A company that plans and installs dense pallet stores needs a battery shuttle to build into its own racks and run by radio from its own warehouse software. The shuttle drives beneath a stored pallet, lifts it off the rack, carries it along the lane, turns off into the cross aisle without rotating, and sets it down in another lane. Goods stand below the rails, so nothing may drip. Nobody can walk into a lane: if a loaded shuttle dies there, a second vehicle must bring both out. The installer's fitters service the shuttle and may kneel on it.

The maker is a mid-sized builder of materials-handling machines. It cuts, forms, welds, machines, coats and assembles in its own works. Nearby suppliers offer castings, forgings, mouldings, extrusions, gears, heat treatment and circuit boards.

| Subject | Target or limit |
|---|---|
| Volume, works cost | 200 a year, at most €15,000 |
| Load | 1,500 kg; pallets 1,000 × 1,250 mm, long side across the lane; load centre up to 100 mm off the middle, along or across the lane |
| Lane | Guide walls 1,016 mm apart, with a 65 mm running ledge inside each; pallet undersides 210 mm above the ledge; 10 mm clearance, empty and loaded; pallet supports end at the aisle |
| Cross aisle | Rails level with the ledges, 1,055 mm between centres, outer lips 1,108 mm apart, gaps up to 50 mm |
| Mass | At most 370 kg |
| Travel, loaded | 1.0 m/s, 0.4 m/s² |
| Lifting, changing direction | At most 4 s each |
| Work per charge | 6 h |
| Recharge | At most 3.5 h, unattended |
| Surroundings | −40 to +50 °C |
| Knee on top | 1,000 N |
| Emergency stop | ISO 13850; PL d to ISO 13849-1 |

**Design reasoning**

### What the rails and the pallet ask

I allow 330 kg for the shuttle. Loaded, it weighs (1,500 + 330) × 9.81 = 18.0 kN, or 4.5 kN a wheel. With the aisle wheels 628 mm apart, a pallet 100 mm off centre puts 66% of its weight on one pair, which makes 5.7 kN a wheel.

At an assumed rolling resistance of 2%, cruising takes 359 N. On 130 mm wheels that is 23 N·m. Accelerating at 0.4 m/s² adds 732 N, for 71 N·m in all.

In the lane the top must stay under 200 mm when lowered and reach 220 mm when raised. A 40 mm stroke leaves room for bending.

### Lifting without oil

| Question | Taken | Weighed | Why it loses |
|---|---|---|---|
| Raising the load | Cranks of 20 mm throw | Four hydraulic cylinders, 25 mm bore, 100 bar: 19.6 kN | They fit, but the oil thickens at −40 °C and a leak falls on goods |
| Which wheels move | Lane wheels, with their motor | Aisle wheels | Two chains, a long shaft and four wheel housings would have to travel too |
| Driving four wheels | One gearmotor per direction | One per wheel, 18 N·m each | Eight motors and inverters instead of two; the cost aim decides |

Both crank drives end their strokes at dead centre, so the brakes hold almost nothing there. The lane wheels hang 17 mm above the rail and go down 40 mm, which raises the chassis by 23 mm. The lowered top is then 165 + 23 = 188 mm high, and the raised top 228 mm.

### 1.8 tonnes on four crank pins

The lane wheels touch at about 81° of crank angle, close to the worst lever. Wheel change needs at most 1,830 × 9.81 × 0.020 = 359 N·m. The pallet lift, with about 35 kg of decks, needs 301 N·m. Each drive is a 750 W servo gearmotor of 150:1 with a 19:38 spur stage. After losses it gives 370 N·m rated and 590 N·m peak, at 60°/s.

Each drive turns two tube shafts, 50 × 8 mm, joined by a 12B chain. During wheel change, a pallet off centre towards the idler shaft puts about 1,020 kg on it at mid-stroke, which asks 1,020 × 9.81 × 0.020 = 200 N·m. On a 36.8 mm pitch radius the chain pulls 5.4 kN, against a breaking load of 28.9 kN. Two turnbuckles tension each chain and set the timing.

The crank pins carry track rollers, which run in level, hardened slots. The shafts bend under load and tilt their gears, so the pinion's teeth lean by 0.2° to match. The tooth force is 359 / 0.0475 = 7.6 kN. This is the hardest-worked mesh.

### Shafts that want the same space

Crank shafts and aisle axles both lie 65 mm above the rail and cross, so the aisle wheels can't have through axles. Each runs on a stub axle in two 6206 bearings. The wheel is dished over them, which leaves its load only 8.5 mm beyond the outer bearing's middle.

A 20 mm cross shaft runs above all the other shafts, at 113 mm. Gears of 37:23 drive it and 23:37 pairs take the drive down to the right-hand wheels; a chain in each face drives the left-hand ones. The lane axles pass beneath the cross shaft. At their full 48 mm diameter they would hit it, so a 38 mm waist leaves 2 mm.

The lane motor rides on the carriage, on a bell that passes through a slot in the side plate. Its 36:36 gears therefore stay in mesh throughout the stroke. A chain drives the second axle. Each lane journal, 35 mm across, carries 4.5 kN × 60 mm = 270 N·m, or 64 MPa. With the pallet off centre it is 79 MPa, about doubled at the R1 fillet.

Each travel drive gives 45 N·m rated and 105 N·m peak at the wheels.

### Gaps in the aisle rails

A 130 mm wheel would sink 5 mm into a 50 mm gap. A 78 mm wheel beside each aisle wheel, 1 mm above the rail, takes over first. It can see 5.7 × 628/732 = 4.9 kN at 26 mm from the plate. Its pin relies on a clamped 30 mm collar. Across the collar's spanner flats the lever is only 13.5 mm, and 127 N·m then pulls 9.4 kN, so tightening matters.

Guide rollers make the shuttle 1,010 mm wide, 3 mm clear of each lane wall. In the aisle the lips stand 3 mm from the wheel hubs.

### Making 200 a year

Flat plate needs no patterns or press tools. Moulds pay only for the treads, 3,200 a year, and the lamp lenses.

| Pieces | Material | Process and what it asks |
|---|---|---|
| Face and side plates, bulkheads | S355, 12 mm, ordered in a grade tough at −40 °C | Laser-cut; bearing seats machined in one set-up |
| Carriers, lift beams | C45, 15 mm | Laser-cut; slots milled and induction-hardened |
| Axles, cranks | 42CrMo4 | Turned, then milled; fillets on the lane axles |
| Gears | 16MnCr5 | Hobbed, case-hardened, ground |
| Wheels | S355 hubs, TPU treads | Turned with a knurled band; overmoulded, parting at the crown |
| Deck strips, pads | S355, 10 mm; EPDM | Laser-cut; countersunk so that no screw head stands above the pads |
| Fascias, skirts | S235, 3 and 2 mm | Laser-cut, bent; fascias welded |
| Covers | Stainless 304, 3 mm | Laser-cut |
| Shelves, tray, cable bridges | Galvanised DX51D | Laser-cut; only the tray is bent |

Front and rear face plates are one pattern, and all eight running wheels are alike.

### Power, cables and the stop circuit

Two lithium iron phosphate packs hold 2 × 25.6 V × 32 Ah = 1,638 Wh and have heaters. They charge through plates under the floor that stay dead until a pilot contact closes. Four inverters share an aluminium plate that passes heat to the floor. Leads run under the covers on four bridges, two of them over the axles. Only the lane motor's cables move, in loops.

Bought parts include the motors, inverters, packs, bearings, chains, sensors, radio and two-channel safety relay. The relay drops the inverters' torque, the brakes and the main contactor.

### Building it, and getting a dead one out

The left side plate goes on the floor with its cranks, then the crank drives and lane axles, the right side, and the cross drive. Face plates arrive with stub axles, lamps and sensors fitted. Electrics, carriage, wheels, batteries and covers follow; the decks go on last.

Packs unplug under a hatch. The lower turnbuckles are reached through a shutter in the floor. Each face has threads to tow by and a socket through which a rescue vehicle's 24 V opens any brake with the shuttle dead. Both are joined by hand, so inside a lane they need a docking coupling, which is still to be designed.

### Check against the brief

| Target | Verdict |
|---|---|
| 1,500 kg, 100 mm off centre | To be tested; axle stress above |
| Pallet 1,000 mm along the lane | Open: the decks, 1,080 mm long, reach 40 mm past it at each end. The buyer must tell us the gap between stored pallets; if it is too small, the decks get shorter |
| Lane width | Met, 3 mm a side |
| Pallet clearance | Empty: met, 22 mm. Loaded: 18 mm before bending, to be tested |
| Aisle rails | Lips: met, 3 mm a side. Gaps: to be tested |
| Mass | 330 kg estimated; to be weighed |
| 1.0 m/s | Met: 19.2 rad/s × 0.065 m = 1.25 m/s |
| 0.4 m/s² | Met: (105/0.065 − 359)/1,830 = 0.69 m/s² |
| Lift and change within 4 s | Lift: met, 180° at 60°/s takes 3 s, which leaves 1 s for ramps. Wheel change: not shown, as guide friction may take more than the 3% in hand at rated torque and so draw on the 590 N·m peak; to be worked out, and tested cold |
| 6 h | 1,638 Wh / 250 W = 6.6 h at an estimated mean; to be tested, above all cold |
| Recharge | 64 Ah / 22 A = 2.9 h; to be tested |
| −40 to +50 °C | To be tested: treads, grease, packs, electronics, and the toughness of the C45 carriers and lift beams |
| No drips | No oil circuit, sealed bearings; but the lane gears and the ends of the lane chain are open below, so grease is to be tested; if any falls, they need trays |
| Radio | Provided; to be tested in a rack. The interface to the buyer's software is still to be agreed |
| Rescue from a lane | Missed until a coupling joins threads and socket without hands |
| Knee, 1,000 N | To be tested; the hatch lands on posts and bulkheads after 1 mm |
| Stop circuit | Two channels; PL d and ISO 13850 to be assessed. The stop buttons sit on black plates and need a yellow background |
| €15,000 | Not costed; served by two travel motors, shared patterns and flat plate |

Three weak spots stay open before release: the 3% rated margin on wheel change (a stronger gearmotor if friction asks more than its short peak can give), the crank pinion's flanks (over 1,300 MPa before load factors; their life is to be calculated, and the gears widened if it is short) and the 2 mm between cross shaft and lane axles, from which the shaft's bending under load must still be taken (a deeper waist if too little is left).

design.py (build123d, millimetres) builds the pieces and their assembly, and ends with product, the parts list, where each made piece names the folder of its shop programs. Part 1 of 6:

FILE: design.py
"""Four-way pallet shuttle for 1500 kg. x runs along the cross aisle, y along the storage lane; the cross wheels stand on z = 0."""
import math
from collections import namedtuple

from build123d import *


# ---------------------------------------------------------------- standard parts
PITCH = {3: 0.5, 4: 0.7, 5: 0.8, 6: 1, 8: 1.25, 10: 1.5, 12: 1.75}  # ISO 261 coarse threads
FINE = 1.5  # pitch of the M16 wheel pins and rescue sockets
CLEAR = {3: 3.4, 4: 4.5, 5: 5.5, 6: 6.6, 8: 9, 10: 11}  # ISO 273 clearance holes
CAP_HEAD = {3: 5.5, 4: 7, 5: 8.5, 6: 10, 8: 13}  # ISO 4762
BUTTON_HEAD = {3: (5.7, 1.65), 4: (7.6, 2.2), 5: (9.5, 2.75), 6: (10.5, 3.3), 8: (14, 4.4), 10: (17.5, 5.5)}  # ISO 7380
SOCKET = {3: 2, 4: 2.5, 5: 3, 6: 4, 8: 5, 10: 6}  # hexagon keys
SINK = 2.24  # ISO 10642 head, in diameters
LEAD = 0.5  # lead-in chamfer of every fit
SLIP = 0.03  # comes off a shaft or spigot that slides into its bore
PRESS = 0.02  # comes off the seat of a bearing's outer ring that is pressed in, N7
EASE = 0.02  # goes on the seat of an outer ring that stands still: H7, it slides in on a retaining compound that hand tools release
TIGHT = 0.01  # goes on the journal of a bearing's inner ring that turns, k6
END_PLAY = 0.2  # between two snap rings and the faces that they stop on
CORNER_PIN, FOOT_PIN, DECK_PIN, YOKE_PIN = (6, 24), (6, 16), (8, 20), (8, 35)  # spring pins ISO 8752, in drilled holes

Bearing = namedtuple("Bearing", "bore outside width snap stand corner", defaults=(0, 0, 0))  # stand: from its face to the far side of its snap ring, ISO 464
SNAP_T = 1.7
STUB_BEARING = Bearing(30, 62, 16, 67.7, 4.98)  # 6206-2RS NR
AXLE_BEARING = CRANK_BEARING = Bearing(35, 62, 14, 67.7, 3.76, 1)  # 6007-2RS NR
PINION_BEARING = Bearing(35, 62, 14)  # 6007
SHAFT_BEARING = Bearing(17, 35, 10)  # 6003
STEADY_BEARING = Bearing(20, 37, 9)  # 6904
IDLER_BEARING = Bearing(15, 35, 11)  # 6202
ROLLER_BEARING = Bearing(12, 32, 10)  # 6201
NEEDLE_BEARING = Bearing(28, 35, 16)  # HK 2816
FOLLOWER = Bearing(15, 35, 19)  # NATV 15

Key = namedtuple("Key", "width height length in_shaft in_hub")  # DIN 6885
SPROCKET_KEY = Key(6, 6, 16, 3.5, 2.8)
GEAR_KEY = Key(6, 6, 25, 3.5, 2.8)
PINION_KEY = Key(6, 6, 40, 3.5, 2.8)
DRIVE_KEY = Key(8, 7, 20, 4, 3.3)
AXLE_KEY = Key(10, 8, 50, 5, 3.3)
CRANK_KEY = Key(10, 8, 100, 5, 3.3)

Shoulder = namedtuple("Shoulder", "d length thread thread_l neck neck_l head head_h socket")  # ISO 7379
ROLLER_SCREW = Shoulder(12, 30, 10, 16, 7.9, 3, 18, 8, 6)
Groove = namedtuple("Groove", "d width ring edge")  # DIN 471
PIN_GROOVE, DRIVE_GROOVE = Groove(14.3, 1.1, 1, 1.9), Groove(23.9, 1.3, 1.2, 1.7)  # for shafts of 15 and 25

Chain = namedtuple("Chain", "pitch roller inside over_inner pin width height waist plate tooth")  # ISO 606
CHAIN_08B = Chain(12.7, 8.51, 7.75, 11.3, 4.45, 17, 11.81, 9.4, 1.55, 7.2)
CHAIN_12B = Chain(19.05, 12.07, 11.68, 15.62, 5.72, 22.7, 16.13, 12.9, 1.8, 11.1)
CROSS_TEETH, CROSS_LINKS = 14, 114  # 08B, from wheel to wheel in each face
LANE_TEETH, LANE_LINKS = 16, 124  # 08B, from axle to axle
SYNC_TEETH, SYNC_LOWER, SYNC_UPPER = 12, (10, 7), (3, 14)  # 12B, from crank shaft to crank shaft: links in each run, at the driven and at the idler shaft
SYNC_LINKS = [lower + SYNC_TEETH // 2 + upper for lower, upper in zip(SYNC_LOWER, SYNC_UPPER)]  # of its two lengths


def pitch_radius(chain, teeth):
    return chain.pitch / 2 / math.sin(math.pi / teeth)


def polar(radius, angle, about=(0, 0)):
    return about[0] + radius * math.cos(math.radians(angle)), about[1] + radius * math.sin(math.radians(angle))


def both(*points):
    """The points and their mirror images in the first coordinate."""
    return [(side * p[0], *p[1:]) for side in (-1, 1) for p in points]


# ---------------------------------------------------------------- wheels and rollers
WHEEL_D, WHEEL_W = 130, 45
AXLE_Z = WHEEL_D / 2  # cross axles and crank shafts
WHEEL_X = 314
WHEEL_SCREWS_AT = (81, 93)
HUB_D, HUB_WEB = 106, 12
HUB_CAVITY = 94  # the bearing housing reaches into it
HUB_REGISTER, HUB_REGISTER_DEPTH = 72, 2  # centres the wheel on its flange
HUB_PCD, HUB_SCREWS, HUB_CBORE, HUB_CBORE_DEPTH = 55, 6, 11, 6
HUB_PROUD = 1  # each hub stands out of its tread, and is centred in the mould by that rim
TREAD_WALL, TREAD_LIP = 8, 3  # the tread grips a raised, knurled band of the hub
TREAD_EDGE = 2
CROWN = 1  # degrees each way from the tread's middle; in the cross aisle the rails' lips guide the treads
IDLER_D, IDLER_W, IDLER_HUB_D = 78, 36, 56
IDLER_X, IDLER_Z = 418, 40
IDLER_GAP = 8  # from the face plate
IDLER_LIP = 7  # behind the two bearings
PIN_THREAD, PIN_COLLAR, PIN_FLATS, PIN_SHOULDER = 16, 30, 27, 20
CAP_WALL, CAP_PRESS = 2.5, 0.04
CAP_MOAT, CAP_GROOVE = (40, 3), (1.5, 1.5)  # a blade reaches the groove in the cap's rim and levers it out
ROLLER_D, ROLLER_W, ROLLER_HUB_D = 60, 24, 40
ROLLER_FOOT_D, ROLLER_BAND = 52, 13  # it tapers below its running band
ROLLER_X, ROLLER_Y, ROLLER_Z = 475, 478, 42
ROLLER_SEAT = 2.5  # from its underside to its two bearings
ROLLER_GROOVE, ROLLER_GROOVE_W = 33.7, 1.3  # DIN 472, 32 x 1.2
ROLLER_SPACER_D, ROLLER_SPACER_L = 18, 5.5
ROLLER_CAP_D, ROLLER_CAP_T, ROLLER_CAP_BOSS = 46, 3, 3  # the shoulder screw's head clamps cap, bearings and spacer
BRACKET_X, BRACKET_DEPTH, BRACKET_H, BRACKET_Z = (437, 488), 28, 24, 27
BRACKET_SCREWS = (445, 464)

# ---------------------------------------------------------------- chassis
PLATE = 12  # face plates, side plates and bulkheads
FLOOR_Z, FLOOR_T = 14, 6  # the floor's top face
FACE_Y = 490
SIDE_X = 354  # inside of the side plates
TOP_Z, DIP_Z = 149, 137  # top edges of the plates
FACE_X, EAR_X, EAR_Z = 447, 478, 40
FACE_WAIST = (445, 68, 74)  # beside the guide rollers
FACE_DIP = (248, 282)
CORNER_X = SIDE_X + PLATE / 2
CORNER_SCREWS, CORNER_PIN_Z = (24, 109, 138), 123.5  # heights
NOTCH_Z, NOTCH_DEPTH = (35, 95), 9  # room for the bearing housings' flanges
SIDE_FLOOR_SCREWS, FACE_FLOOR_SCREWS = [s * y for s in (-1, 1) for y in (120, 226, 370, 440)], (-240, -80, 80, 240)
FLOOR_X, FLOOR_Y, FLOOR_STEP = SIDE_X + PLATE + 3, FACE_Y + PLATE + 2.5, (255, 500)  # it steps back 5 from the cross wheels
SIDE_TOOLING = both((130, 134), (420, 134))  # screws hold a side plate down through these while it is machined
FLOOR_TAP = 12  # depth of the threads that the floor screws go into
EYE_X, EYE_THREAD, EYE_TAP = 310, 8, 18  # four lifting eyes go in for the fascias' screws
TOW_HOLES, TOW_THREAD = both((33, 25)), 12  # a rescue cart hooks on here

# ---------------------------------------------------------------- fascias, covers and skirts
FASCIA_T, FASCIA_Y, FASCIA_BEND = 3, 550, 5
FASCIA_X, FASCIA_DIP = 475, (243, 277)
FASCIA_END_Z, FASCIA_TAPER_X, FASCIA_LOW_Z = 104, 420, 83
ARCH_R = 70
BAND_SCREWS_DIP, BAND_PLAY = (-200, -70, 70, 200), 1.5
COVER_T, COVER_Z, COVER_X, TONGUE_X = 3, DIP_Z + FASCIA_T, 349, 238
RAIL_Y, RAIL_W, RAIL_H, RAIL_POSTS = 226, 30, 12, (-297, -60, 255)  # carry the covers; they are screwed onto posts from above and lift out between the decks
RAIL_SCREW_Y, RAIL_COVER_SCREWS = 8, (-320, -110, 110, 320)
HATCH_REST_Z, HATCH_POST = COVER_Z - 1, (-100, 56)  # under a knee the hatch lands on this post, on the strap's two and on both bulkheads
PULLS, PULL_SIZE, PULL_RIM = both((310, 0)), (60, 30, 10), (4, 1.5)  # closed finger pulls in the hatch
SEAM = 1  # between covers
SKIRT_T, SKIRT_POST_L, SKIRT_Z, SKIRT_FLANGE = 2, 50, (37, 146), 50  # it boxes the lane chain in
SKIRT_POSTS = both((140, 76), (140, 98))
GUARD_T, GUARD_Y, GUARD_Z, GUARD_STEP = 3, 372, (20, 148), (459, 69)  # beside the lane wheels; the step passes the guide roller
GUARD_SCREWS, GUARD_ARCH_R = (79, 97), WHEEL_D / 2 + 3

# ---------------------------------------------------------------- cross drive
HOUSING_D, HOUSING_FLANGE_D, HOUSING_FLANGE_T, HOUSING_PCD = 74, 96, 8, 86
HOUSING_SCREWS_AT = (45, 105)  # above and below, clear of the side plate and the cross shaft's bearing
HOUSING_RELIEF = 70  # takes the inner bearing's snap ring
STUB_SPACER_D, STUB_SPACER_L = 38, 13
STUB_FLANGE_T, STUB_END_D = 10, 20
WHEEL_SEAT = FASCIA_Y - HUB_WEB - FACE_Y  # from the inside of the face plate
OUTER_BEARING = STUB_BEARING.width + STUB_SPACER_L - HOUSING_FLANGE_T
CROSS_SPROCKET_L, CROSS_SPROCKET_HUB = 20, 40
CROSS_CHAIN_Y = FACE_Y - HOUSING_FLANGE_T - CROSS_SPROCKET_L + CHAIN_08B.tooth / 2
DRAW = 0.5  # a shaft ends this far inside its hub, so that the end screw clamps
WASHER_D, WASHER_T = 27, 4
Gear = namedtuple("Gear", "module teeth face hub_d hub_l bore helix", defaults=(0,))
CROSS_GEAR = Gear(2, 37, 18, 34, 12, 20)
CROSS_PINION = Gear(2, 23, 20, 34, 12, 20)
BACKLASH = 0.12
CROSS_CENTRES = CROSS_GEAR.module * (CROSS_GEAR.teeth + CROSS_PINION.teeth) / 2
SHAFT_ANGLE, MOTOR_ANGLE = 127, 245  # from the right wheels to the cross shaft, and on to the motor
SHAFT_X, SHAFT_Z = polar(CROSS_CENTRES, SHAFT_ANGLE, (WHEEL_X, AXLE_Z))
MOTOR_X, MOTOR_Z = polar(CROSS_CENTRES, MOTOR_ANGLE, (SHAFT_X, SHAFT_Z))
SHAFT_D, SHAFT_SHOULDER_Y = 20, 491  # its end bearings find their places in plain bores
SHAFT_SLIP = 0.02  # the pinions and the steady bearing slide along it
SHAFT_END_Y = SHAFT_SHOULDER_Y + SHAFT_BEARING.width
CROSS_GEAR_Y = FACE_Y - HOUSING_FLANGE_T - CROSS_SPROCKET_L  # hub end of the wheel gears
END_PINION_Y = CROSS_GEAR_Y - CROSS_GEAR.hub_l - CROSS_GEAR.face - CROSS_PINION.hub_l - 1
BULKHEAD_Y, BULKHEAD_X, BULKHEAD_STEP, BULKHEAD_TOP = -118, (210, 300), (232, 98), HATCH_REST_Z
BULKHEAD_FLOOR_SCREWS, BULKHEAD_PINS, BULKHEAD_CORNER = (219, 243, 267, 291), (231, 279), 4  # its foot is milled square to its bores and pinned to the floor
MID_PINION_Y = BULKHEAD_Y - PLATE - 0.5
STEADY_RELIEF = 32
Motor = namedtuple("Motor", "d reducer_l length square pilot pcd screw collar_d collar_l shaft_d shaft_l key key_at")
TRAVEL_MOTOR = Motor(80, 110, 280, 80, 60, 70, 6, 25, 4, 20, 40, GEAR_KEY, 26.5)  # 1 kW, 16:1
LIFT_MOTOR = Motor(90, 130, 275, 80, 56, 76, 8, 30, 13, 22, 58, PINION_KEY, 35)  # 750 W, 150:1
PILOT_L, MOTOR_TAP = 3, 15
SLIDE_X, SLIDE_SCREW_Z = 222, 31.5  # chain slides; their screw heads stand under the lamps
SLIDE_L, SLIDE_DEPTH, SLIDE_BACK, SLIDE_H = 40, 34, 14, 24
SLIDE_LEDGE = AXLE_Z - pitch_radius(CHAIN_08B, CROSS_TEETH) - CHAIN_08B.height / 2 - FLOOR_Z

# ---------------------------------------------------------------- tensioners of the three travel chains
# The upper run passes over two fixed idlers and under a third, which is pushed down its slot and clamped: 28 of take-up, more than two links.
TENSIONER_TEETH, TENSIONER_SPAN, TENSIONER_TRAVEL, TENSIONER_LIFT = 11, 52, (-1, 23), 3
TENSIONER_T, TENSIONER_RIM, TENSIONER_SCREW = 8, 12, 10
TENSIONER_SLEEVE, TENSIONER_RACE, TENSIONER_HUB, TENSIONER_SPACER_L = (18, 25), 16, (26, 14), 12
TENSIONER_NUT, TENSIONER_HEAD, TENSIONER_WASHER = (16, 8.4), (16, 6.4), (10.5, 20, 2)
CROSS_TENSIONER_X = 170  # its screws stand behind a lamp

# ---------------------------------------------------------------- cranks for wheel change and pallet lift
THROW = 20
STROKE = 2 * THROW
INNER_SHAFT_Y, OUTER_SHAFT_Y = 190, 262
CHANGE_Y, LIFT_Y = (-INNER_SHAFT_Y, OUTER_SHAFT_Y), (INNER_SHAFT_Y, -OUTER_SHAFT_Y)  # driven shaft, idler shaft
CRANK_SHAFT_D, CRANK_SHAFT_WALL, CRANK_SHAFT_END, CRANK_SOCKET_L = 50, 8, 298, 54  # a tube, into which a crank is plugged at each end
CRANK_X, CRANK_STUB_L = 370, 125  # the collar's face, on which the bearing is pressed
CRANK_D, LIFT_CRANK_T, CHANGE_CRANK_T = 65, 12, 34
CRANK_COLLAR_D, CRANK_COLLAR_L = 43, 1
CRANK_LOCK_X, CRANK_LOCK, CRANK_LOCK_L, CRANK_GROOVE = 254, 8, 10, (30, 8.5)  # the tube's set screw reaches into a groove of the stub
CRANK_RELIEF = 12  # the slotting tool runs out into a cross hole
FOLLOWER_SIDE_D, FOLLOWER_GAP = 27, 0.5
SLOT_H, SLOT_L = FOLLOWER.outside + 0.2, STROKE + 1  # between its centres: a crank that overruns a dead centre meets no end of its slot
CRANK_GEAR = Gear(2.5, 38, 30, 50, 25, 35)
LEAD_CORRECTION = 0.2  # degrees, right-handed: the pinion's teeth lean as the crank gear does when its shaft bends under the pallet
LIFT_PINION = Gear(2.5, 19, 32, 35.02, 14.5, 22, LEAD_CORRECTION)  # its hub is pressed into the outboard bearing
PINION_SHOULDER = 40
LIFT_MOTOR_Y = INNER_SHAFT_Y - CRANK_GEAR.module * (CRANK_GEAR.teeth + LIFT_PINION.teeth) / 2
LIFT_MOTOR_X, LIFT_BULKHEAD_Y, LIFT_BULKHEAD_Z = -308, 160, (FLOOR_Z + 1, 114)  # it hangs on its pillars, clear of the floor
LIFT_BULKHEAD_REST = (-70, 40)  # place and width of the horn under the hatch
PILLAR_D, PILLAR_L, PILLAR_SPIGOT, PILLAR_WASHER = 20, SIDE_X + LIFT_MOTOR_X - PLATE, (12, 6), (8.4, 21, 4)
LOCATING_PILLARS, PLAIN_PILLARS = [(-55, 28), (55, 102)], [(55, 28), (-55, 102)]  # two stand in bored holes and line the motors up with the pinions' bearings
PILLARS = LOCATING_PILLARS + PLAIN_PILLARS
SYNC_SPROCKET_L, SYNC_SPROCKET_HUB, CHANGE_CHAIN_X, LIFT_CHAIN_X = 35, 50, 314.3, 340
TURNBUCKLE = (10, 14, 56)  # rod, flats and body; the pair tensions a crank chain and sets the idler shaft's timing
BUCKLE_Y, BUCKLE_WINDOW = 67, (74, 28)  # both chains' turnbuckles lie side by side, the upper ones at -y; the right side plate has room for the spanners' heads
SHUTTER_AT, SHUTTER_WINDOW, SHUTTER_SIZE = (324, BUCKLE_Y), (52, 74), (59, 104, 3)  # spanners reach the lower turnbuckles through the floor
SHUTTER_SCREWS = [(0, -45), (0, 45)]
SWITCH_D, SWITCH_Z, SWITCH_GAP, SWITCH_OVERLAP = 12, 66, 2, 2  # inductive switches, M12 x 1; each sees steel only in the last 2 of a stroke
LIFT_SWITCHES, LIFT_SWITCH_L, CHANGE_SWITCHES, CHANGE_SWITCH_L = (-33, -11), 45, (11, 33), 65  # up, down

# ---------------------------------------------------------------- decks and their guides
DECK_X, DECK_Y, DECK_Z, DECK_T = (350, 468), 540, 153, 10
PAD_T, PAD_MARGIN = 2, (2, 12)
BEAM_X, BEAM_T, BEAM_Y = 385, 15, 440
BEAM_RIB, BEAM_TIP = (365, 105), (392, 128)  # it clears cranks, axles and the motor bell
BEAM_LEG, BEAM_LEG_Z = (-48, 30), 16  # about each lift shaft
UP_FLAG_Z, DOWN_FLAG_Z = SWITCH_Z + SWITCH_OVERLAP - STROKE, SWITCH_Z - SWITCH_OVERLAP
BEAM_FLAG = [(-62, BEAM_RIB[1]), (-62, BEAM_LEG_Z), (-22, BEAM_LEG_Z), (-22, UP_FLAG_Z), (-47, UP_FLAG_Z), (-47, BEAM_RIB[1]),
             (-21, BEAM_RIB[1]), (-21, DOWN_FLAG_Z), (-1, DOWN_FLAG_Z), (-1, BEAM_RIB[1])]  # for the switches
DECK_SCREWS = [130 * i for i in range(-3, 4)]
DECK_PINS = [s * y for s in (-1, 1) for y in (230, 300, 350, 420)]  # make strip and beam one girder
ROD_D, ROD_PLAY, ROD_L, ROD_TAP, ROD_FLATS = 20, 0.06, 100, 18, (17, 6)
DECK_ROD_L, DECK_ROD_TOP, DECK_ROD_FLAT_L, DECK_ROD_ROOT, DECK_ROD_HOLE = 120, 152, 27.5, 6, 8.5
YOKE_SIZE, YOKE_R, YOKE_PIN_Z = (35, 44, 28), 4, 143  # each deck rod stands in one by its flats, which stop the deck rolling
YOKE_SOCKET, YOKE_SOCKET_R = (ROD_FLATS[0] + 0.1, ROD_D + 2), 5  # oblong, so that the deck can bend along the lane without cocking the rod
YOKE_SCREWS = both((11.5, -16), (11.5, 16))
BUSH_D, BUSH_L = 23, 20
BLOCK_W, BLOCK_DEPTH, BLOCK_H, BLOCK_BORE_AT, BLOCK_SCREW, BLOCK_R = 38, 39, 50, 23.5, 11, 8
ROD_Y = FACE_Y - BLOCK_BORE_AT
DECK_ROD_X, DECK_BLOCK_Z, CARRIAGE_ROD_X, CARRIAGE_BLOCK_Z = 385.5, 70, 424, 40

# ---------------------------------------------------------------- lane carriage
CARRIER_X, CARRIER_T, CARRIER_Y, CARRIER_Z = 406.5, 15, 445, (37, 136)
CARRIER_WINDOWS = {"left": [(-126, -34, 58, 114), (154, 204, 58, 114)], "right": [(-126, -80, 58, 114), (154, 204, 58, 114)]}
SWITCH_WINDOW = [(-14, SWITCH_Z + SWITCH_OVERLAP), (18, SWITCH_Z + SWITCH_OVERLAP), (18, 54), (58, 54), (58, DOWN_FLAG_Z + STROKE),
                 (26, DOWN_FLAG_Z + STROKE), (26, 116), (-14, 116)]
SKIRT_X = CARRIER_X + CARRIER_T + SKIRT_POST_L
LANE_Y, LANE_Z, LANE_WHEEL_X = 339.5, 82, 480  # the last is where the wheels seat
AXLE_D, AXLE_NECK, AXLE_NECK_X = 48, 42, 350  # the necks pass through the side plates and under the lift beams
AXLE_WAIST, AXLE_WAIST_L, AXLE_WAIST_X = 38, 16, round(SHAFT_X)  # under the cross shaft; both ends are alike
AXLE_HUB, AXLE_ABUTMENT = 48, 43.5  # a hub's face meets only its bearing's inner ring
AXLE_SHOULDER = CARRIER_X - AXLE_BEARING.stand - END_PLAY / 2
LANE_GEAR = Gear(2, 36, 18, AXLE_HUB, 6.5, AXLE_BEARING.bore)
LANE_PINION = Gear(2, 36, 18, 36, 4, 25)
LANE_SPROCKET_L, LANE_SPROCKET_HUB, LANE_SPROCKET_STAND = LANE_GEAR.hub_l + LANE_GEAR.face, 50, 3.5  # the stand leaves room for the connecting link
LANE_SPROCKET_X = AXLE_SHOULDER + AXLE_BEARING.width + LANE_SPROCKET_L  # outer face
LANE_CHAIN_X = LANE_SPROCKET_X - LANE_SPROCKET_STAND - CHAIN_08B.tooth / 2
LANE_FLANGE_L, LANE_FLANGE_HUB, LANE_FLANGE_RECESS = LANE_WHEEL_X - LANE_SPROCKET_X, AXLE_HUB, (42, 7)
AXLE_END = LANE_WHEEL_X - LANE_FLANGE_RECESS[1] - DRAW
AXLE_KEY_X = AXLE_END - 3 - AXLE_KEY.length / 2
AXLE_WASHER_D, AXLE_WASHER_T = 40, 6.5
AXLE_SLOT, TIE_SLOT, BELL_SLOT = 46, 24, 63  # in the side plates
TIE_D, TIE_Y = 20, 388
LANE_MOTOR_X, LANE_MOTOR_Z, LANE_CENTRES = -334, 96, LANE_GEAR.module * (LANE_GEAR.teeth + LANE_PINION.teeth) / 2
LANE_MOTOR_ANGLE = 180 - math.degrees(math.asin((LANE_MOTOR_Z - LANE_Z) / LANE_CENTRES))  # from the front axle
LANE_MOTOR_Y = polar(LANE_CENTRES, LANE_MOTOR_ANGLE)[0] - LANE_Y
BELL_L, BELL_FLANGE_T, BELL_NECK, BELL_SPIGOT_D, BELL_SPIGOT_L = CARRIER_X + LANE_MOTOR_X, 12, 59, 40, 12
BELL_BORE, BELL_RELIEF, BELL_PCD, BELL_SCREWS = 34, 38, 51, 6
DRIVE_SLEEVE_D, DRIVE_SLEEVE_L, DRIVE_BORE_L, DRIVE_LOCK_AT = 32, 44, 40, 16
DRIVE_SHOULDER = BELL_L + BELL_SPIGOT_L + 0.5  # from the motor's flange
DRIVE_CLIP = DRIVE_SHOULDER + LANE_PINION.hub_l + LANE_PINION.face
DRIVE_END = DRIVE_CLIP + DRIVE_GROOVE.width + DRIVE_GROOVE.edge
DRIVE_KEY_AT = (DRIVE_SHOULDER + DRIVE_CLIP) / 2
LUG_T, LUG_SCREWS, LUG_W, LUG_EYE = 10, (375, 437), 16, 28

# ---------------------------------------------------------------- lamps, switches and sensors in the faces
LAMP_X, LAMP_Z, LAMP_W, LAMP_H, LAMP_DEPTH = 170, 59, 122, 45, 14
LAMP_CELLS, LAMP_FLUTES, LAMP_FLUTE_PITCH = 4, 5, 7
LENS_WALL, LENS_DRAFT, LENS_R = 2.4, 1.5, 4
LAMP_SCREW_X, LAMP_SCREW_HOLE, LAMP_BOSS, LAMP_PILOT = LAMP_W / LAMP_CELLS, 4, 6.5, 2.8
LAMP_CABLE_HOLE = 14
GASKET_T, GASKET_SQUEEZE = 2, 0.3
BOARD_T = 1.6
LAMP_BOARD = (114, 37)
PANEL_Z = 51
LASER_W, LASER_H, LASER_DEPTH, LASER_HOLE = 41, 31, 20, 12
LASER_FLANGE, LASER_SCREWS = (56, 33, 2), both((24.5, -12), (24.5, 12))
STOP_X, STOP_D, KEY_X, KEY_D, PANEL_HOLE = 52, 22, -87, 24, 16
PANEL_BACK, PANEL_BODY, PANEL_THREAD_L = 12, 13, 9.5  # how far the switches reach in; their leads leave sideways
PANEL_T, PANEL_POCKET = 3, 28  # 16 mm switches clamp a panel of 1 to 3.5; the pocket takes the nut and its box spanner
PANEL_NOTCH = (2, 9.8)  # width, and reach from the hole's middle; a switch's lug stands in it
RESCUE_AT, RESCUE_BACK, RESCUE_BODY = (-98, 28), 10, 10  # M12 socket, screwed into each face plate
ANTENNA_X, ANTENNA_SIZE, ANTENNA_HOLE = -51, (20, 26, 10), 10
SENSOR_SIZE, SENSOR_PITCH, SENSOR_WINDOW = (32, 20, 11), 25.4, 12  # miniature laser sensors
OFFSET_SENSORS, PALLET_SENSOR, SIDE_SENSOR = both((215, 120)), (-88, 120), (426, 136)
SENSOR_CABLE_HOLE, OFFSET_CABLE_HOLES, SIDE_CABLE_HOLE = 22, both((248, 94)), (331, 134)
CLIPS, CLIP_FOOT = both((135, 113), (215, 113)), 2
CLIPPED_OFF, CLIPPED_Z = 7, (123.5, 132.5)  # all leads keep close to the face plates, behind the chains
RAIL_SENSOR, RAIL_CABLE_HOLE, RAIL_CABLE_AT = (469, 19), 8, (-462, 22)  # behind the front left roller bracket, no lower than the floor plate

# ---------------------------------------------------------------- batteries and electrics
TRAY_T, TRAY_X, TRAY_W, TRAY_L, TRAY_H = 2, 100.5, 217, 324, 25
PACK_SIZE, PACK_OFFSET = (99, 316, 103), 55
STRAP_SIZE, STRAP_POSTS, STRAP_POST_L = (70, 230, 3), (-100, 100), 105
STRAP_PAD = (66, 170, 3)  # squeezed by a third
SINK_X, SINK_T, SINK_H, SINK_FLOOR_SCREWS = (-304, -24), 10, 90, (-278, -164, -50)
INVERTER_X, INVERTER_Z, INVERTER_SIZE = (-239, -89), 68, (106, 34, 72)
MOTOR_CABLE_Z, DC_Z, CAN_Z, STOP_Z, BRAKE_Z = 119.5, 120.5, 108.5, 114, 126
INVERTER_PLUGS = {"encoder": (-46, MOTOR_CABLE_Z, 10), "motor": (-31, MOTOR_CABLE_Z, 18), "plus": (6, DC_Z, 9), "minus": (15, DC_Z, 9),
                  "in": (34, STOP_Z, 9), "out": (47, STOP_Z, 9)}  # CAN below, the stop circuit above it
INVERTER_SCREWS = [(-59, 26), (59, -26)]
DC_CABLE, CHARGE_CABLE, TRAVEL_CABLE, CRANK_CABLE, ENCODER_CABLE = 6.5, 4.6, 16, 14, 6
SHELF_T, SHELF_Z, SHELF_X, SHELF_Y = 4, 98, (-305, 265), (168, 313)  # the power and control shelves' top face
SHELF_SCREWS = [(x, 300) for x in (-260, -10, 240)]
SHELF_POSTS = [(x, RAIL_Y) for x in RAIL_POSTS] + SHELF_SCREWS
BRIDGE_SIZE, BRIDGE_POST_L, BRIDGE_POSTS, BRIDGE_TIES = (32, 124, 4), 95, (16, 52), (-50, -12)  # strips that carry the leads over axles and between the shelves
BRIDGE_AT = [(57, -392), (-21, -90), (-21, 90), (57, 392)]
TIE_W, TIE_T, TIE_ROOM = 3.6, 1, 5.8
EAR, EAR_T, PLUG_L = 12, 3, 6  # of the bought units
WAYS = {"+x": (1, 0, 0), "-x": (-1, 0, 0), "+y": (0, 1, 0), "-y": (0, -1, 0), "+z": (0, 0, 1), "-z": (0, 0, -1)}
# plugs: the face, the two places across it from the unit's origin, and the diameter; ears: where they stand across each end, if not at the corners;
# terminals: the face and the place across it of each M6 terminal
Unit = namedtuple("Unit", "at size plugs ears terminals", defaults=(None, {}))
TERMINAL_REACH, TERMINAL_W, TERMINAL_H, TERMINAL_TAP = 11, 14, 14, 9
LINK_PITCH, LINK_W, LINK_T = 34, 16, 3  # four like copper links, of 48 mm2, join the units of the main circuit
SHROUD_WALL, SHROUD_ROOM, SHROUD_CATCH = 1.5, 5, (14, 0.6)
MAIN_Y = -263
PACK_SOCKET_AT, PACK_SOCKET, PACK_NOSE = (24, 91.5), (40, 20), (30, 11, 10)  # across and up a pack's front end; its plug is pulled through the hatch
PACK_LATCH = (12, 3.5, 0.6)  # its width, how far it reaches over the socket, and its hook
PACK_PLUG, PACK_LEADS = (37, 16, 30), {"minus": 22, "plus": 10}  # the leads leave it sideways, so far from the socket, and loop round to the fuses
FUSE = Unit((7, -240, SHELF_Z), (40, 82, 24),
            {**{(i, pole): ("+x", 11 - 24 * i - 12 * k, 9.5, 9) for i in range(2) for k, pole in enumerate(PACK_LEADS)},
             "charge plus": ("+x", -35, 17, 6), "charge minus": ("+x", -28.5, 17, 6)}, (4, 30), {"out": ("-x", -23), "minus": ("-x", 32)})
IN_AND_OUT = {"in": ("+x", 0), "out": ("-x", 0)}
ISOLATOR = Unit((-89, MAIN_Y, SHELF_Z), (40, 38, 30), {"aux": ("+x", 13, 4, 7)}, (-13, -13), IN_AND_OUT)
ISOLATOR_BARREL = 22  # it stands through the front cover and takes a long-handled key
CONTACTOR = Unit((-190, MAIN_Y, SHELF_Z), (50, 38, 32), {"coil": ("+x", 13, 4, 7)}, (-13, -13), IN_AND_OUT)
BUS = Unit((-164, -195, SHELF_Z), (190, 46, 22), {"aux": ("+x", 13, 18, 7)}, (-17, 2), {"plus": ("-y", -62), "minus": ("+x", -13)})
BUS_RIDGE = (26, 28)
LINKED = [((FUSE, "out"), (ISOLATOR, "in")), ((ISOLATOR, "out"), (CONTACTOR, "in")), ((CONTACTOR, "out"), (BUS, "plus")), ((BUS, "minus"), (FUSE, "minus"))]
CHARGER = Unit((130, -410, FLOOR_Z), (70, 50, 34), {"plus": ("+z", -26, -16, 9), "minus": ("+z", -26, 0, 9)})
CHARGER_WINDOW, CHARGER_PLATES = (58, 38), [(-11, 16), (0, 3), (11, 16)]  # plus, pilot and minus, flush with the floor's underside
CONVERTER = Unit((-205, 278, SHELF_Z), (90, 60, 32), {"minus": ("-y", -10, 6, 7), "plus": ("-y", 5, 6, 7), "out": ("-y", -35, 6, 8)})
BREAKER = Unit((-262, 186, SHELF_Z), (50, 26, 22),
               {"in": ("+y", -14, 6, 7), "relay": ("+y", 4, 11, 7), "board": ("+y", 14, 11, 7), "drives": ("-y", -11, 16, 7)})  # shares out the control rail
RELAY = Unit((-100, 288, SHELF_Z), (84, 44, 24),
             {"board": ("+x", -10, 11, 7), "coil": ("+x", -1, 6, 7), "front": ("+x", 9, 6, 7), "rear": ("+x", 16, 18, 7), "drives": ("-y", -36, 6, 6),
              "supply": ("-y", -12, 16.5, 7)}, (-16, -19))
CLAMP, CLAMPED = Unit((0, 0, SHELF_Z), (14, 30, 33), {}), {"motor": (4, TRAVEL_CABLE), "encoder": (-9, ENCODER_CABLE)}  # holds a travel motor's two cables
LANE_CLAMP_Y, CROSS_CLAMP_Y = -298, 186.5
CLAMPS = [CLAMP._replace(at=(x, y, SHELF_Z)) for x, y in ((-195, LANE_CLAMP_Y), (-60, LANE_CLAMP_Y), (-85, CROSS_CLAMP_Y), (182, CROSS_CLAMP_Y))]
HUB = Unit((0, CLIPPED_Z[0], 0), (72, 27, 22),
           {**{(way, i): (way, z - CLIPPED_Z[0], 16, 8) for way in ("-x", "+x") for i, z in enumerate(CLIPPED_Z)},
            **{i: ("-y", 14 * i, CLIPPED_OFF, 9) for i in range(-2, 3)}, "can": ("+z", 22, 0, 12), "next": ("+z", -22, 0, 12)}, (-9, -9))  # on the inside of each face plate
RADIO = Unit((140, 425, FLOOR_Z), (100, 46, 28), {"rear": ("+z", -42, 15, 7), "front": ("+z", -42, -3, 7), "board": ("+z", -32, -16, 9)})
READER = Unit((-22, 428, FLOOR_Z), (44, 44, 42), {"hub": ("+z", 0, 0, 10)})
READER_WINDOW = 30
RESISTOR = Unit((-205, -54, FLOOR_Z), (140, 26, 20), {"lead": ("+x", -7, 12, 9), "thermal": ("+x", 1.5, 12, 7)}, (-7, 10))
BRAKE_BOX = Unit((-164, 56, FLOOR_Z), (60, 30, 44),
                 {**{i: ("+z", u, 0, 7) for i, u in enumerate((-5, 5, -15, 15))}, "front": ("+x", 11, 30, 7), "rear": ("+x", -11, 38, 7)}, (0, 0))
CONTROL_AT, CONTROL_BOARD, CONTROL_HOLE, CONTROL_POST = (100, 260), (160, 80), 3.2, 6
CONTROL_HOLES = both((75, -35), (75, 35))
CONTROL_PLUGS = {"drives": ("-x", -18), "supply": ("-x", 0), "relay": ("-x", 18), "pack a": ("-y", -54.5), "front hub": ("-y", 10), "pack b": ("-y", 55.5),
                 "rear hub": ("+y", -40), "radio": ("+y", 50), **{i: ("+x", 14 * i - 21) for i in range(4)}}
CONTROL_PLUG_Z = CONTROL_POST + 5
HOOD, HOOD_WALL, HOOD_ENTRY = Unit((*CONTROL_AT, SHELF_Z), (178, 98, 26), {}), 2, 5.6  # keeps drips off the control board
BUNDLE_CLIPS, BUNDLE_EYE, BUNDLE_REACH = (75, 145), 9.4, 10  # hold the switches' leads along the lift bulkhead's top edge

# ---------------------------------------------------------------- the load's carrier frame
FRAME_W, FRAME_L, FRAME_H = 1250, 1000, 160
FRAME_TUBE, FRAME_TOP_TUBE, FRAME_WALL, FRAME_POST_X = 30, 25, 2, 200
FRAME_TAG, FRAME_TAB = (178, 70, 50), (40, 25, 4)


# ================================================================ features
UP = (Align.CENTER, Align.CENTER, Align.MIN)
DOWN = (Align.CENTER, Align.CENTER, Align.MAX)
CUT = Mode.SUBTRACT


def facing(point, way):
    """A place whose z points out of a face."""
    return Location(Plane(origin=point, z_dir=WAYS[way]))


def at_height(z, points):
    return Locations(*[(x, y, z) for x, y in points])


def half_section(points):
    """The (radius, z) outline of a turned piece."""
    with BuildSketch(Plane.XZ) as section:
        Polygon(*points, align=None)
    return section.sketch


def tube_section(bore, outside, length, edge=LEAD):
    r, big = bore / 2, outside / 2
    return [(r, 0), (big - edge, 0), (big, edge), (big, length - edge), (big - edge, length), (r, length)]


def drill_depth(d, depth):
    return depth + 2 * PITCH[d]


def tapped(d, depth):
    """A blind thread, drilled two pitches deeper."""
    Cylinder(d / 2, depth, align=DOWN, mode=CUT)
    Cylinder(round(d - PITCH[d] + 0.01, 1) / 2, drill_depth(d, depth), align=DOWN, mode=CUT)


def sunk(d):
    CounterSinkHole(CLEAR[d] / 2, SINK * d / 2, counter_sink_angle=90)


def seat(d, depth=None):
    """A bore with its lead-in."""
    CounterSinkHole(d / 2, d / 2 + LEAD, depth, counter_sink_angle=90)


def keyway(key, d, places):
    """Keyways on the +x side of a shaft along z."""
    with BuildSketch(Plane.YZ.offset(d / 2 - key.in_shaft)) as slots:
        with Locations(*[(0, z) for z in places]):
            SlotOverall(key.length, key.width, rotation=90)
    return slots.sketch


def hub_keyway(key, bore, length):
    Box(bore / 2 + key.in_hub, key.width, 2 * length, align=(Align.MIN, Align.CENTER, Align.CENTER), mode=CUT)


def hexagon_socket(across, depth):
    with BuildPart() as socket:
        with BuildSketch():
            RegularPolygon(across / 2, 6, major_radius=False)
        extrude(amount=-depth)
    return socket.part


def bent_section(line, radius, thickness):
    """Sheet along a line through its middle, bent to an inside radius."""
    with BuildSketch() as section:
        with BuildLine():
            FilletPolyline(*line, radius=radius + thickness / 2)
        trace(line_width=thickness)
    return section.sketch


Sprocket = namedtuple("Sprocket", "at teeth way")  # way: 1 where the chain goes round it anticlockwise
Leg = namedtuple("Leg", "start end run sprocket angle wrap")  # the straight run up to a sprocket and the arc round it, both in pitches


def chain_legs(chain, sprockets):
    runs = []
    for a, b in zip(sprockets[-1:] + sprockets[:-1], sprockets):
        ra, rb = (wheel.way * pitch_radius(chain, wheel.teeth) for wheel in (a, b))
        heading = math.degrees(math.atan2(b.at[1] - a.at[1], b.at[0] - a.at[0]) - math.asin((rb - ra) / math.dist(a.at, b.at)))
        runs.append((polar(ra, heading - 90, a.at), polar(rb, heading - 90, b.at), heading))
    return [Leg(start, end, math.dist(start, end) / chain.pitch, wheel, heading - 90 * wheel.way, wheel.way * (after[2] - heading) % 360 * wheel.teeth / 360)
            for (start, end, heading), after, wheel in zip(runs, runs[1:] + runs[:1], sprockets)]


def along_chain(chain, legs, pitches):
    """The point so many pitches from the start of the first run."""
    pitches %= sum(leg.run + leg.wrap for leg in legs)
    for leg in legs:
        if pitches < leg.run:
            return Vector(leg.start) + (Vector(leg.end) - Vector(leg.start)) * (pitches / leg.run)
        pitches -= leg.run
        if pitches <= leg.wrap or leg is legs[-1]:
            wheel = leg.sprocket
            return Vector(polar(pitch_radius(chain, wheel.teeth), leg.angle + wheel.way * pitches * 360 / wheel.teeth, wheel.at))
        pitches -= leg.wrap


def gap_angle(legs, first_pin, i, near=90):
    """How the i-th sprocket stands under the chain: of its gaps, the one nearest to an angle."""
    leg, step = legs[i], 360 / legs[i].sprocket.teeth
    angle = leg.angle + leg.sprocket.way * (first_pin - leg.run - sum(before.run + before.wrap for before in legs[:i])) * step
    return angle + step * round((near - angle) / step)


def tensioned(teeth, links, half, axis_z, x):
    """The legs of a new 08B chain round two sprockets and a tensioner, from the lower run on."""
    z = axis_z + pitch_radius(CHAIN_08B, teeth) + TENSIONER_LIFT - pitch_radius(CHAIN_08B, TENSIONER_TEETH)
    z, (low, high) = round(z), TENSIONER_TRAVEL
    for _ in range(30):
        rise = (low + high) / 2
        idlers = [Sprocket((x + s * TENSIONER_SPAN, z + (0 if s else rise)), TENSIONER_TEETH, 1 if s else -1) for s in (1, 0, -1)]
        legs = chain_legs(CHAIN_08B, [Sprocket((half, axis_z), teeth, 1), *idlers, Sprocket((-half, axis_z), teeth, 1)])
        low, high = (rise, high) if sum(leg.run + leg.wrap for leg in legs) > links else (low, rise)
    return legs


CROSS_LEGS, LANE_LEGS = tensioned(CROSS_TEETH, CROSS_LINKS, WHEEL_X, AXLE_Z, CROSS_TENSIONER_X), tensioned(LANE_TEETH, LANE_LINKS, LANE_Y, LANE_Z, 0)
SYNC_LEGS = chain_legs(CHAIN_12B, [Sprocket((y, 0), SYNC_TEETH, 1) for y in (INNER_SHAFT_Y + OUTER_SHAFT_Y, 0)])
CROSS_PIN = CROSS_LEGS[0].run / 2  # a pin in the middle of the lower run: the front and rear chains are then alike


def fixed_idlers(legs):
    return [legs[i].sprocket.at for i in (1, 3)]


def tooth_lean(gear):
    """How far a tooth runs round the pitch circle from face to face."""
    return gear.face * math.tan(math.radians(gear.helix))


def tooth_thinning(gear):
    """Half the backlash, and the room that a leaning tooth takes in a straight gap."""
    return round(BACKLASH / 2 + tooth_lean(gear), 2)


def gear_teeth(gear):
    """Involute teeth of 20 degrees, one of them on +x."""
    pitch_r = gear.module * gear.teeth / 2
    base, tip, root = pitch_r * math.cos(math.radians(20)), pitch_r + gear.module, pitch_r - 1.25 * gear.module

    def half_width(r):
        pressure = math.acos(min(1, base / r))
        at_pitch = (math.pi * gear.module - 2 * tooth_thinning(gear)) / (4 * pitch_r)
        return math.degrees(at_pitch + math.tan(math.radians(20)) - math.radians(20) - math.tan(pressure) + pressure)

    step, start = 360 / gear.teeth, max(base, root)
    radii = [start + (tip - start) * (i / 5) ** 1.5 for i in range(6)]
    with BuildSketch() as teeth:
        with BuildLine():
            for a in [step * i for i in range(gear.teeth)]:
                rising, falling = ([polar(r, a + side * half_width(r)) for r in radii] for side in (-1, 1))
                Spline(*rising)
                ThreePointArc(rising[-1], polar(tip, a), falling[-1])
                Spline(*falling)
                foot, next_foot = polar(root, a + half_width(start)), polar(root, a + step - half_width(start))
                ThreePointArc(foot, polar(root, a + step / 2), next_foot)
                if start > root:
                    Line(falling[0], foot)
                    Line(next_foot, polar(start, a + step - half_width(start)))
        make_face()
    return teeth.sketch


# ================================================================ chassis
FACE_OUTLINE = [(EAR_X, FLOOR_Z), (EAR_X, EAR_Z), (FACE_WAIST[0], EAR_Z), FACE_WAIST[:2], (FACE_X, FACE_WAIST[2]), (FACE_X, TOP_Z), (FACE_DIP[1], TOP_Z), (FACE_DIP[0], DIP_Z)]
HOUSING_SCREWS = [polar(HOUSING_PCD / 2, s * a) for a in HOUSING_SCREWS_AT for s in (-1, 1)]
BLOCK_SCREWS = both(*[(x + s * BLOCK_SCREW, z + BLOCK_H / 2) for x, z in ((DECK_ROD_X, DECK_BLOCK_Z), (CARRIAGE_ROD_X, CARRIAGE_BLOCK_Z)) for s in (-1, 1)])
FACE_CORNER_SCREWS = both(*[(CORNER_X, z) for z in CORNER_SCREWS])
FACE_BRACKET_SCREWS = both(*[(x, BRACKET_Z) for x in BRACKET_SCREWS])
FACE_PINS = both((CORNER_X, CORNER_PIN_Z))
FACE_SUNK = FACE_CORNER_SCREWS + BLOCK_SCREWS + FACE_BRACKET_SCREWS
LAMP_SCREWS = both(*[(LAMP_X + s * LAMP_SCREW_X, LAMP_Z) for s in (-1, 1)])
FACE_LASER_SCREWS = [(x, PANEL_Z + z) for x, z in LASER_SCREWS]


def unit_screws(unit):
    (x, y, z), (length, width, height) = unit.at, unit.size
    return [(x + s * (length + EAR) / 2, y + across) for s, across in zip((-1, 1), unit.ears or ((EAR - width) / 2, (width - EAR) / 2))]


FACE_HUB_SCREWS = [(-x, z) for x, z in unit_screws(HUB)]

FACE_DRILLED = {CLEAR[5]: both((SLIDE_X, SLIDE_SCREW_Z)), LAMP_SCREW_HOLE: LAMP_SCREWS, ANTENNA_HOLE: [(ANTENNA_X, PANEL_Z)], CORNER_PIN[0]: FACE_PINS}
PANEL_SWITCHES = [(STOP_X, PANEL_Z), (KEY_X, PANEL_Z)]
FACE_CUT = {LAMP_CABLE_HOLE: both((LAMP_X, LAMP_Z)), LASER_HOLE: [(0, PANEL_Z)], PANEL_HOLE + 0.3: PANEL_SWITCHES,
            SENSOR_CABLE_HOLE: OFFSET_CABLE_HOLES + [SIDE_CABLE_HOLE]}
FACE_TAPPED = {3: [(x, z + s * SENSOR_PITCH / 2) for x, z in OFFSET_SENSORS + [PALLET_SENSOR] for s in (-1, 1)]
               + [(SIDE_SENSOR[0] + s * SENSOR_PITCH / 2, SIDE_SENSOR[1]) for s in (-1, 1)] + FACE_LASER_SCREWS,
               4: CLIPS + FACE_HUB_SCREWS, 6: both(*[(WHEEL_X + x, AXLE_Z + z) for x, z in HOUSING_SCREWS]), TENSIONER_SCREW: fixed_idlers(CROSS_LEGS),
               TOW_THREAD: TOW_HOLES, PIN_THREAD: both((IDLER_X, IDLER_Z)) + [RESCUE_AT]}
FACE_SEATS = {HOUSING_D: both((WHEEL_X, AXLE_Z)), SHAFT_BEARING.outside + EASE: both((SHAFT_X, SHAFT_Z))}
BAND_TAP = 11
BAND_SCREWS = {(5, BAND_TAP): [(x, DIP_Z) for x in BAND_SCREWS_DIP], (EYE_THREAD, EYE_TAP): both((EYE_X, TOP_Z))}


def holes(table):
    for d, points in table.items():
        with Locations(*points):
            Hole(d / 2)


def make_face_plate():
    """Front and rear are one piece; z = 0 is its inside."""
    with BuildPart() as plate:
        with BuildSketch() as outline:
            Polygon(*FACE_OUTLINE, *[(-x, z) for x, z in reversed(FACE_OUTLINE)], align=None)
            fillet(outline.vertices(), 3)
        extrude(amount=PLATE)
        for table in FACE_CUT, FACE_DRILLED, FACE_TAPPED:
            holes(table)
        for (d, points), (face, way) in zip(FACE_SEATS.items(), ((0, "-z"), (PLATE, "+z"))):  # the housings go in from inside, the cross shaft's bearings from outside
            with Locations(*[facing((x, z, face), way) for x, z in points]):
                seat(d)
        with at_height(0, PANEL_SWITCHES):
            Cylinder(PANEL_POCKET / 2, PLATE - PANEL_T, align=UP, mode=CUT)
        with BuildSketch(Plane.XY.offset(PLATE)):
            with Locations(*[(x, z + PANEL_NOTCH[1] / 2) for x, z in PANEL_SWITCHES]):
                SlotOverall(PANEL_NOTCH[1], PANEL_NOTCH[0], rotation=90)
        extrude(amount=-PANEL_T, mode=CUT)
        with at_height(PLATE, FACE_SUNK):
            sunk(8)
        for size, points in BAND_SCREWS.items():
            with Locations(*[facing((x, z, PLATE / 2), "+y") for x, z in points]):
                tapped(*size)
        with Locations(*[facing((x, z, PLATE / 2), way) for x, way in ((-FACE_X, "-x"), (FACE_X, "+x")) for z in GUARD_SCREWS]):
            tapped(5, BAND_TAP)
        with Locations(*[facing((x, FLOOR_Z, PLATE / 2), "-y") for x in FACE_FLOOR_SCREWS]):
            tapped(6, FLOOR_TAP)
    return plate.part


CRANK_BORES = [(y, AXLE_Z) for y in CHANGE_Y + LIFT_Y]
SIDE_BORES = {"left": CRANK_BORES + both((LIFT_MOTOR_Y, AXLE_Z)), "right": CRANK_BORES}
PILLAR_CLEAR = PILLAR_SPIGOT[0] + 0.5
SIDE_DRILLED = {"left": {CLEAR[5]: SIDE_TOOLING, PILLAR_CLEAR: PLAIN_PILLARS + [(y, SWITCH_Z) for y in LIFT_SWITCHES + CHANGE_SWITCHES], RAIL_CABLE_HOLE: [RAIL_CABLE_AT]},
                "right": {CLEAR[5]: SIDE_TOOLING}}
SIDE_PILOTS = {"left": {PILLAR_SPIGOT[0]: LOCATING_PILLARS}, "right": {}}
CORNER_TAP, CORNER_PIN_DEPTH = 15, 14


def side_outline(end, hand):
    with BuildSketch() as outline:
        with Locations((0, (FLOOR_Z + TOP_Z) / 2)):
            Rectangle(2 * end, TOP_Z - FLOOR_Z)
        with Locations(*both((FACE_Y + NOTCH_DEPTH, sum(NOTCH_Z) / 2))):
            RectangleRounded(4 * NOTCH_DEPTH, NOTCH_Z[1] - NOTCH_Z[0], 3, mode=CUT)
        if hand == "right":
            length, height = BUCKLE_WINDOW
            with Locations((BUCKLE_Y, FLOOR_Z)):
                RectangleRounded(length, 2 * height, 8, mode=CUT)
            with Locations((-BUCKLE_Y, AXLE_Z + pitch_radius(CHAIN_12B, SYNC_TEETH))):
                RectangleRounded(length, height, 8, mode=CUT)
    return outline.sketch


def side_plate(hand):
    """x runs along the lane, z = 0 is the face toward -x."""
    slots = [(-LANE_Y, LANE_Z, AXLE_SLOT), (LANE_Y, LANE_Z, AXLE_SLOT), (TIE_Y, LANE_Z, TIE_SLOT)]
    if hand == "left":
        slots.append((LANE_MOTOR_Y, LANE_MOTOR_Z, BELL_SLOT))
    outside = (0, "-z") if hand == "left" else (PLATE, "+z")
    with BuildPart() as plate:
        with BuildSketch():
            add(side_outline(FACE_Y, hand))
            for y, z, width in slots:  # the carriage's axles, tie bar and motor bell travel in them
                with Locations((y, z - STROKE / 2)):
                    SlotCenterToCenter(STROKE, width, rotation=90, mode=CUT)
        extrude(amount=PLATE)
        holes(SIDE_DRILLED[hand])
        holes(SIDE_PILOTS[hand])
        with Locations(*[facing((y, z, outside[0]), outside[1]) for y, z in SIDE_BORES[hand]]):
            seat(CRANK_BEARING.outside + EASE)
        for end, way in (-FACE_Y, "-x"), (FACE_Y, "+x"):
            with Locations(*[facing((end, z, PLATE / 2), way) for z in CORNER_SCREWS]):
                tapped(8, CORNER_TAP)
            with Locations(facing((end, CORNER_PIN_Z, PLATE / 2), way)):
                Hole(CORNER_PIN[0] / 2, CORNER_PIN_DEPTH)
        with Locations(*[facing((y, FLOOR_Z, PLATE / 2), "-y") for y in SIDE_FLOOR_SCREWS]):
            tapped(6, FLOOR_TAP)
    return plate.part


def make_left_side_plate():
    return side_plate("left")


def make_right_side_plate():
    return side_plate("right")


FLOOR_SCREWS = {"sides": [(s * CORNER_X, y) for s in (-1, 1) for y in SIDE_FLOOR_SCREWS],
                "faces": [(x, s * (FACE_Y + PLATE / 2)) for s in (-1, 1) for x in FACE_FLOOR_SCREWS],
                "cross": [(x, BULKHEAD_Y - PLATE / 2) for x in BULKHEAD_FLOOR_SCREWS],
                "sink": [(x, 0) for x in SINK_FLOOR_SCREWS],
                "shelves": [(x, s * y) for s in (-1, 1) for x, y in SHELF_POSTS],
                "tray": [(TRAY_X, y) for y in STRAP_POSTS],
                "hatch": [HATCH_POST],
                "bridges": [(x, y + math.copysign(post, y)) for x, y in BRIDGE_AT for post in BRIDGE_POSTS]}
FLOOR_SUNK = [p for group in FLOOR_SCREWS.values() for p in group]
FLOOR_TAPPED = [p for unit in (CHARGER, RADIO, READER, RESISTOR, BRAKE_BOX) for p in unit_screws(unit)]
FLOOR_PINS = [(x, BULKHEAD_Y - PLATE / 2) for x in BULKHEAD_PINS]
FLOOR_SHUTTER_SCREWS = [(SHUTTER_AT[0] + x, SHUTTER_AT[1] + y) for x, y in SHUTTER_SCREWS]


def make_floor_plate():
    with BuildPart() as floor:
        with BuildSketch() as outline:
            Rectangle(2 * FLOOR_X, 2 * FLOOR_STEP[1])
            Rectangle(2 * FLOOR_STEP[0], 2 * FLOOR_Y)
            fillet(outline.vertices(), 2)
            with Locations(READER.at[:2]):
                Circle(READER_WINDOW / 2, mode=CUT)
            for place, window in (CHARGER.at[:2], CHARGER_WINDOW), (SHUTTER_AT, SHUTTER_WINDOW):
                with Locations(place):
                    RectangleRounded(*window, 3, mode=CUT)
        extrude(amount=FLOOR_T)
        for d, points in (6, FLOOR_SUNK), (4, FLOOR_SHUTTER_SCREWS):
            with Locations(*[facing((x, y, 0), "-z") for x, y in points]):
                sunk(d)
        holes({4: FLOOR_TAPPED, FOOT_PIN[0]: FLOOR_PINS})
    return floor.part


def make_floor_shutter():
    """Keeps the chains' grease off the goods below; unscrewed from underneath, it is pushed back along the floor."""
    with BuildPart() as shutter:
        with BuildSketch():
            RectangleRounded(*SHUTTER_SIZE[:2], 4)
        extrude(amount=SHUTTER_SIZE[2])
        holes({4: SHUTTER_SCREWS})
    return shutter.part


def motor_screws(motor, about=(0, 0)):
    return [polar(motor.pcd / 2, a, about) for a in range(45, 360, 90)]


FOOT_PIN_DEPTH = FOOT_PIN[1] - FLOOR_T + 1


def bulkhead_outline(foot):
    (left, right), (step_x, step_z), cut = BULKHEAD_X, BULKHEAD_STEP, BULKHEAD_CORNER + FLOOR_Z - foot
    with BuildSketch() as outline:
        Polygon((left, foot), (right, foot), (right, BULKHEAD_TOP), (step_x + 26, BULKHEAD_TOP), (step_x, step_z), (left, step_z), align=None)
        fillet(outline.vertices().filter_by_position(Axis.Y, step_z, BULKHEAD_TOP), 3)
        chamfer(outline.vertices().group_by(Axis.Y)[0], cut)
    return outline.sketch


def make_cross_bulkhead():
    """Carries the cross gearmotor on z = 0 and steadies the cross shaft."""
    with BuildPart() as plate:
        extrude(bulkhead_outline(FLOOR_Z), amount=PLATE)
        holes({CLEAR[6]: motor_screws(TRAVEL_MOTOR, (MOTOR_X, MOTOR_Z)), STEADY_RELIEF: [(SHAFT_X, SHAFT_Z)], TRAVEL_MOTOR.pilot: [(MOTOR_X, MOTOR_Z)]})
        with Locations((SHAFT_X, SHAFT_Z, PLATE)):
            seat(STEADY_BEARING.outside - PRESS, STEADY_BEARING.width)
        with Locations(*[facing((x, FLOOR_Z, PLATE / 2), "-y") for x in BULKHEAD_FLOOR_SCREWS]):
            tapped(6, FLOOR_TAP)
        with Locations(*[facing((x, FLOOR_Z, PLATE / 2), "-y") for x in BULKHEAD_PINS]):
            Hole(FOOT_PIN[0] / 2, FOOT_PIN_DEPTH)
    return plate.part


LIFT_MOTOR_SCREWS = [p for about in both((LIFT_MOTOR_Y, AXLE_Z)) for p in motor_screws(LIFT_MOTOR, about)]
BUNDLE_TAP = 8
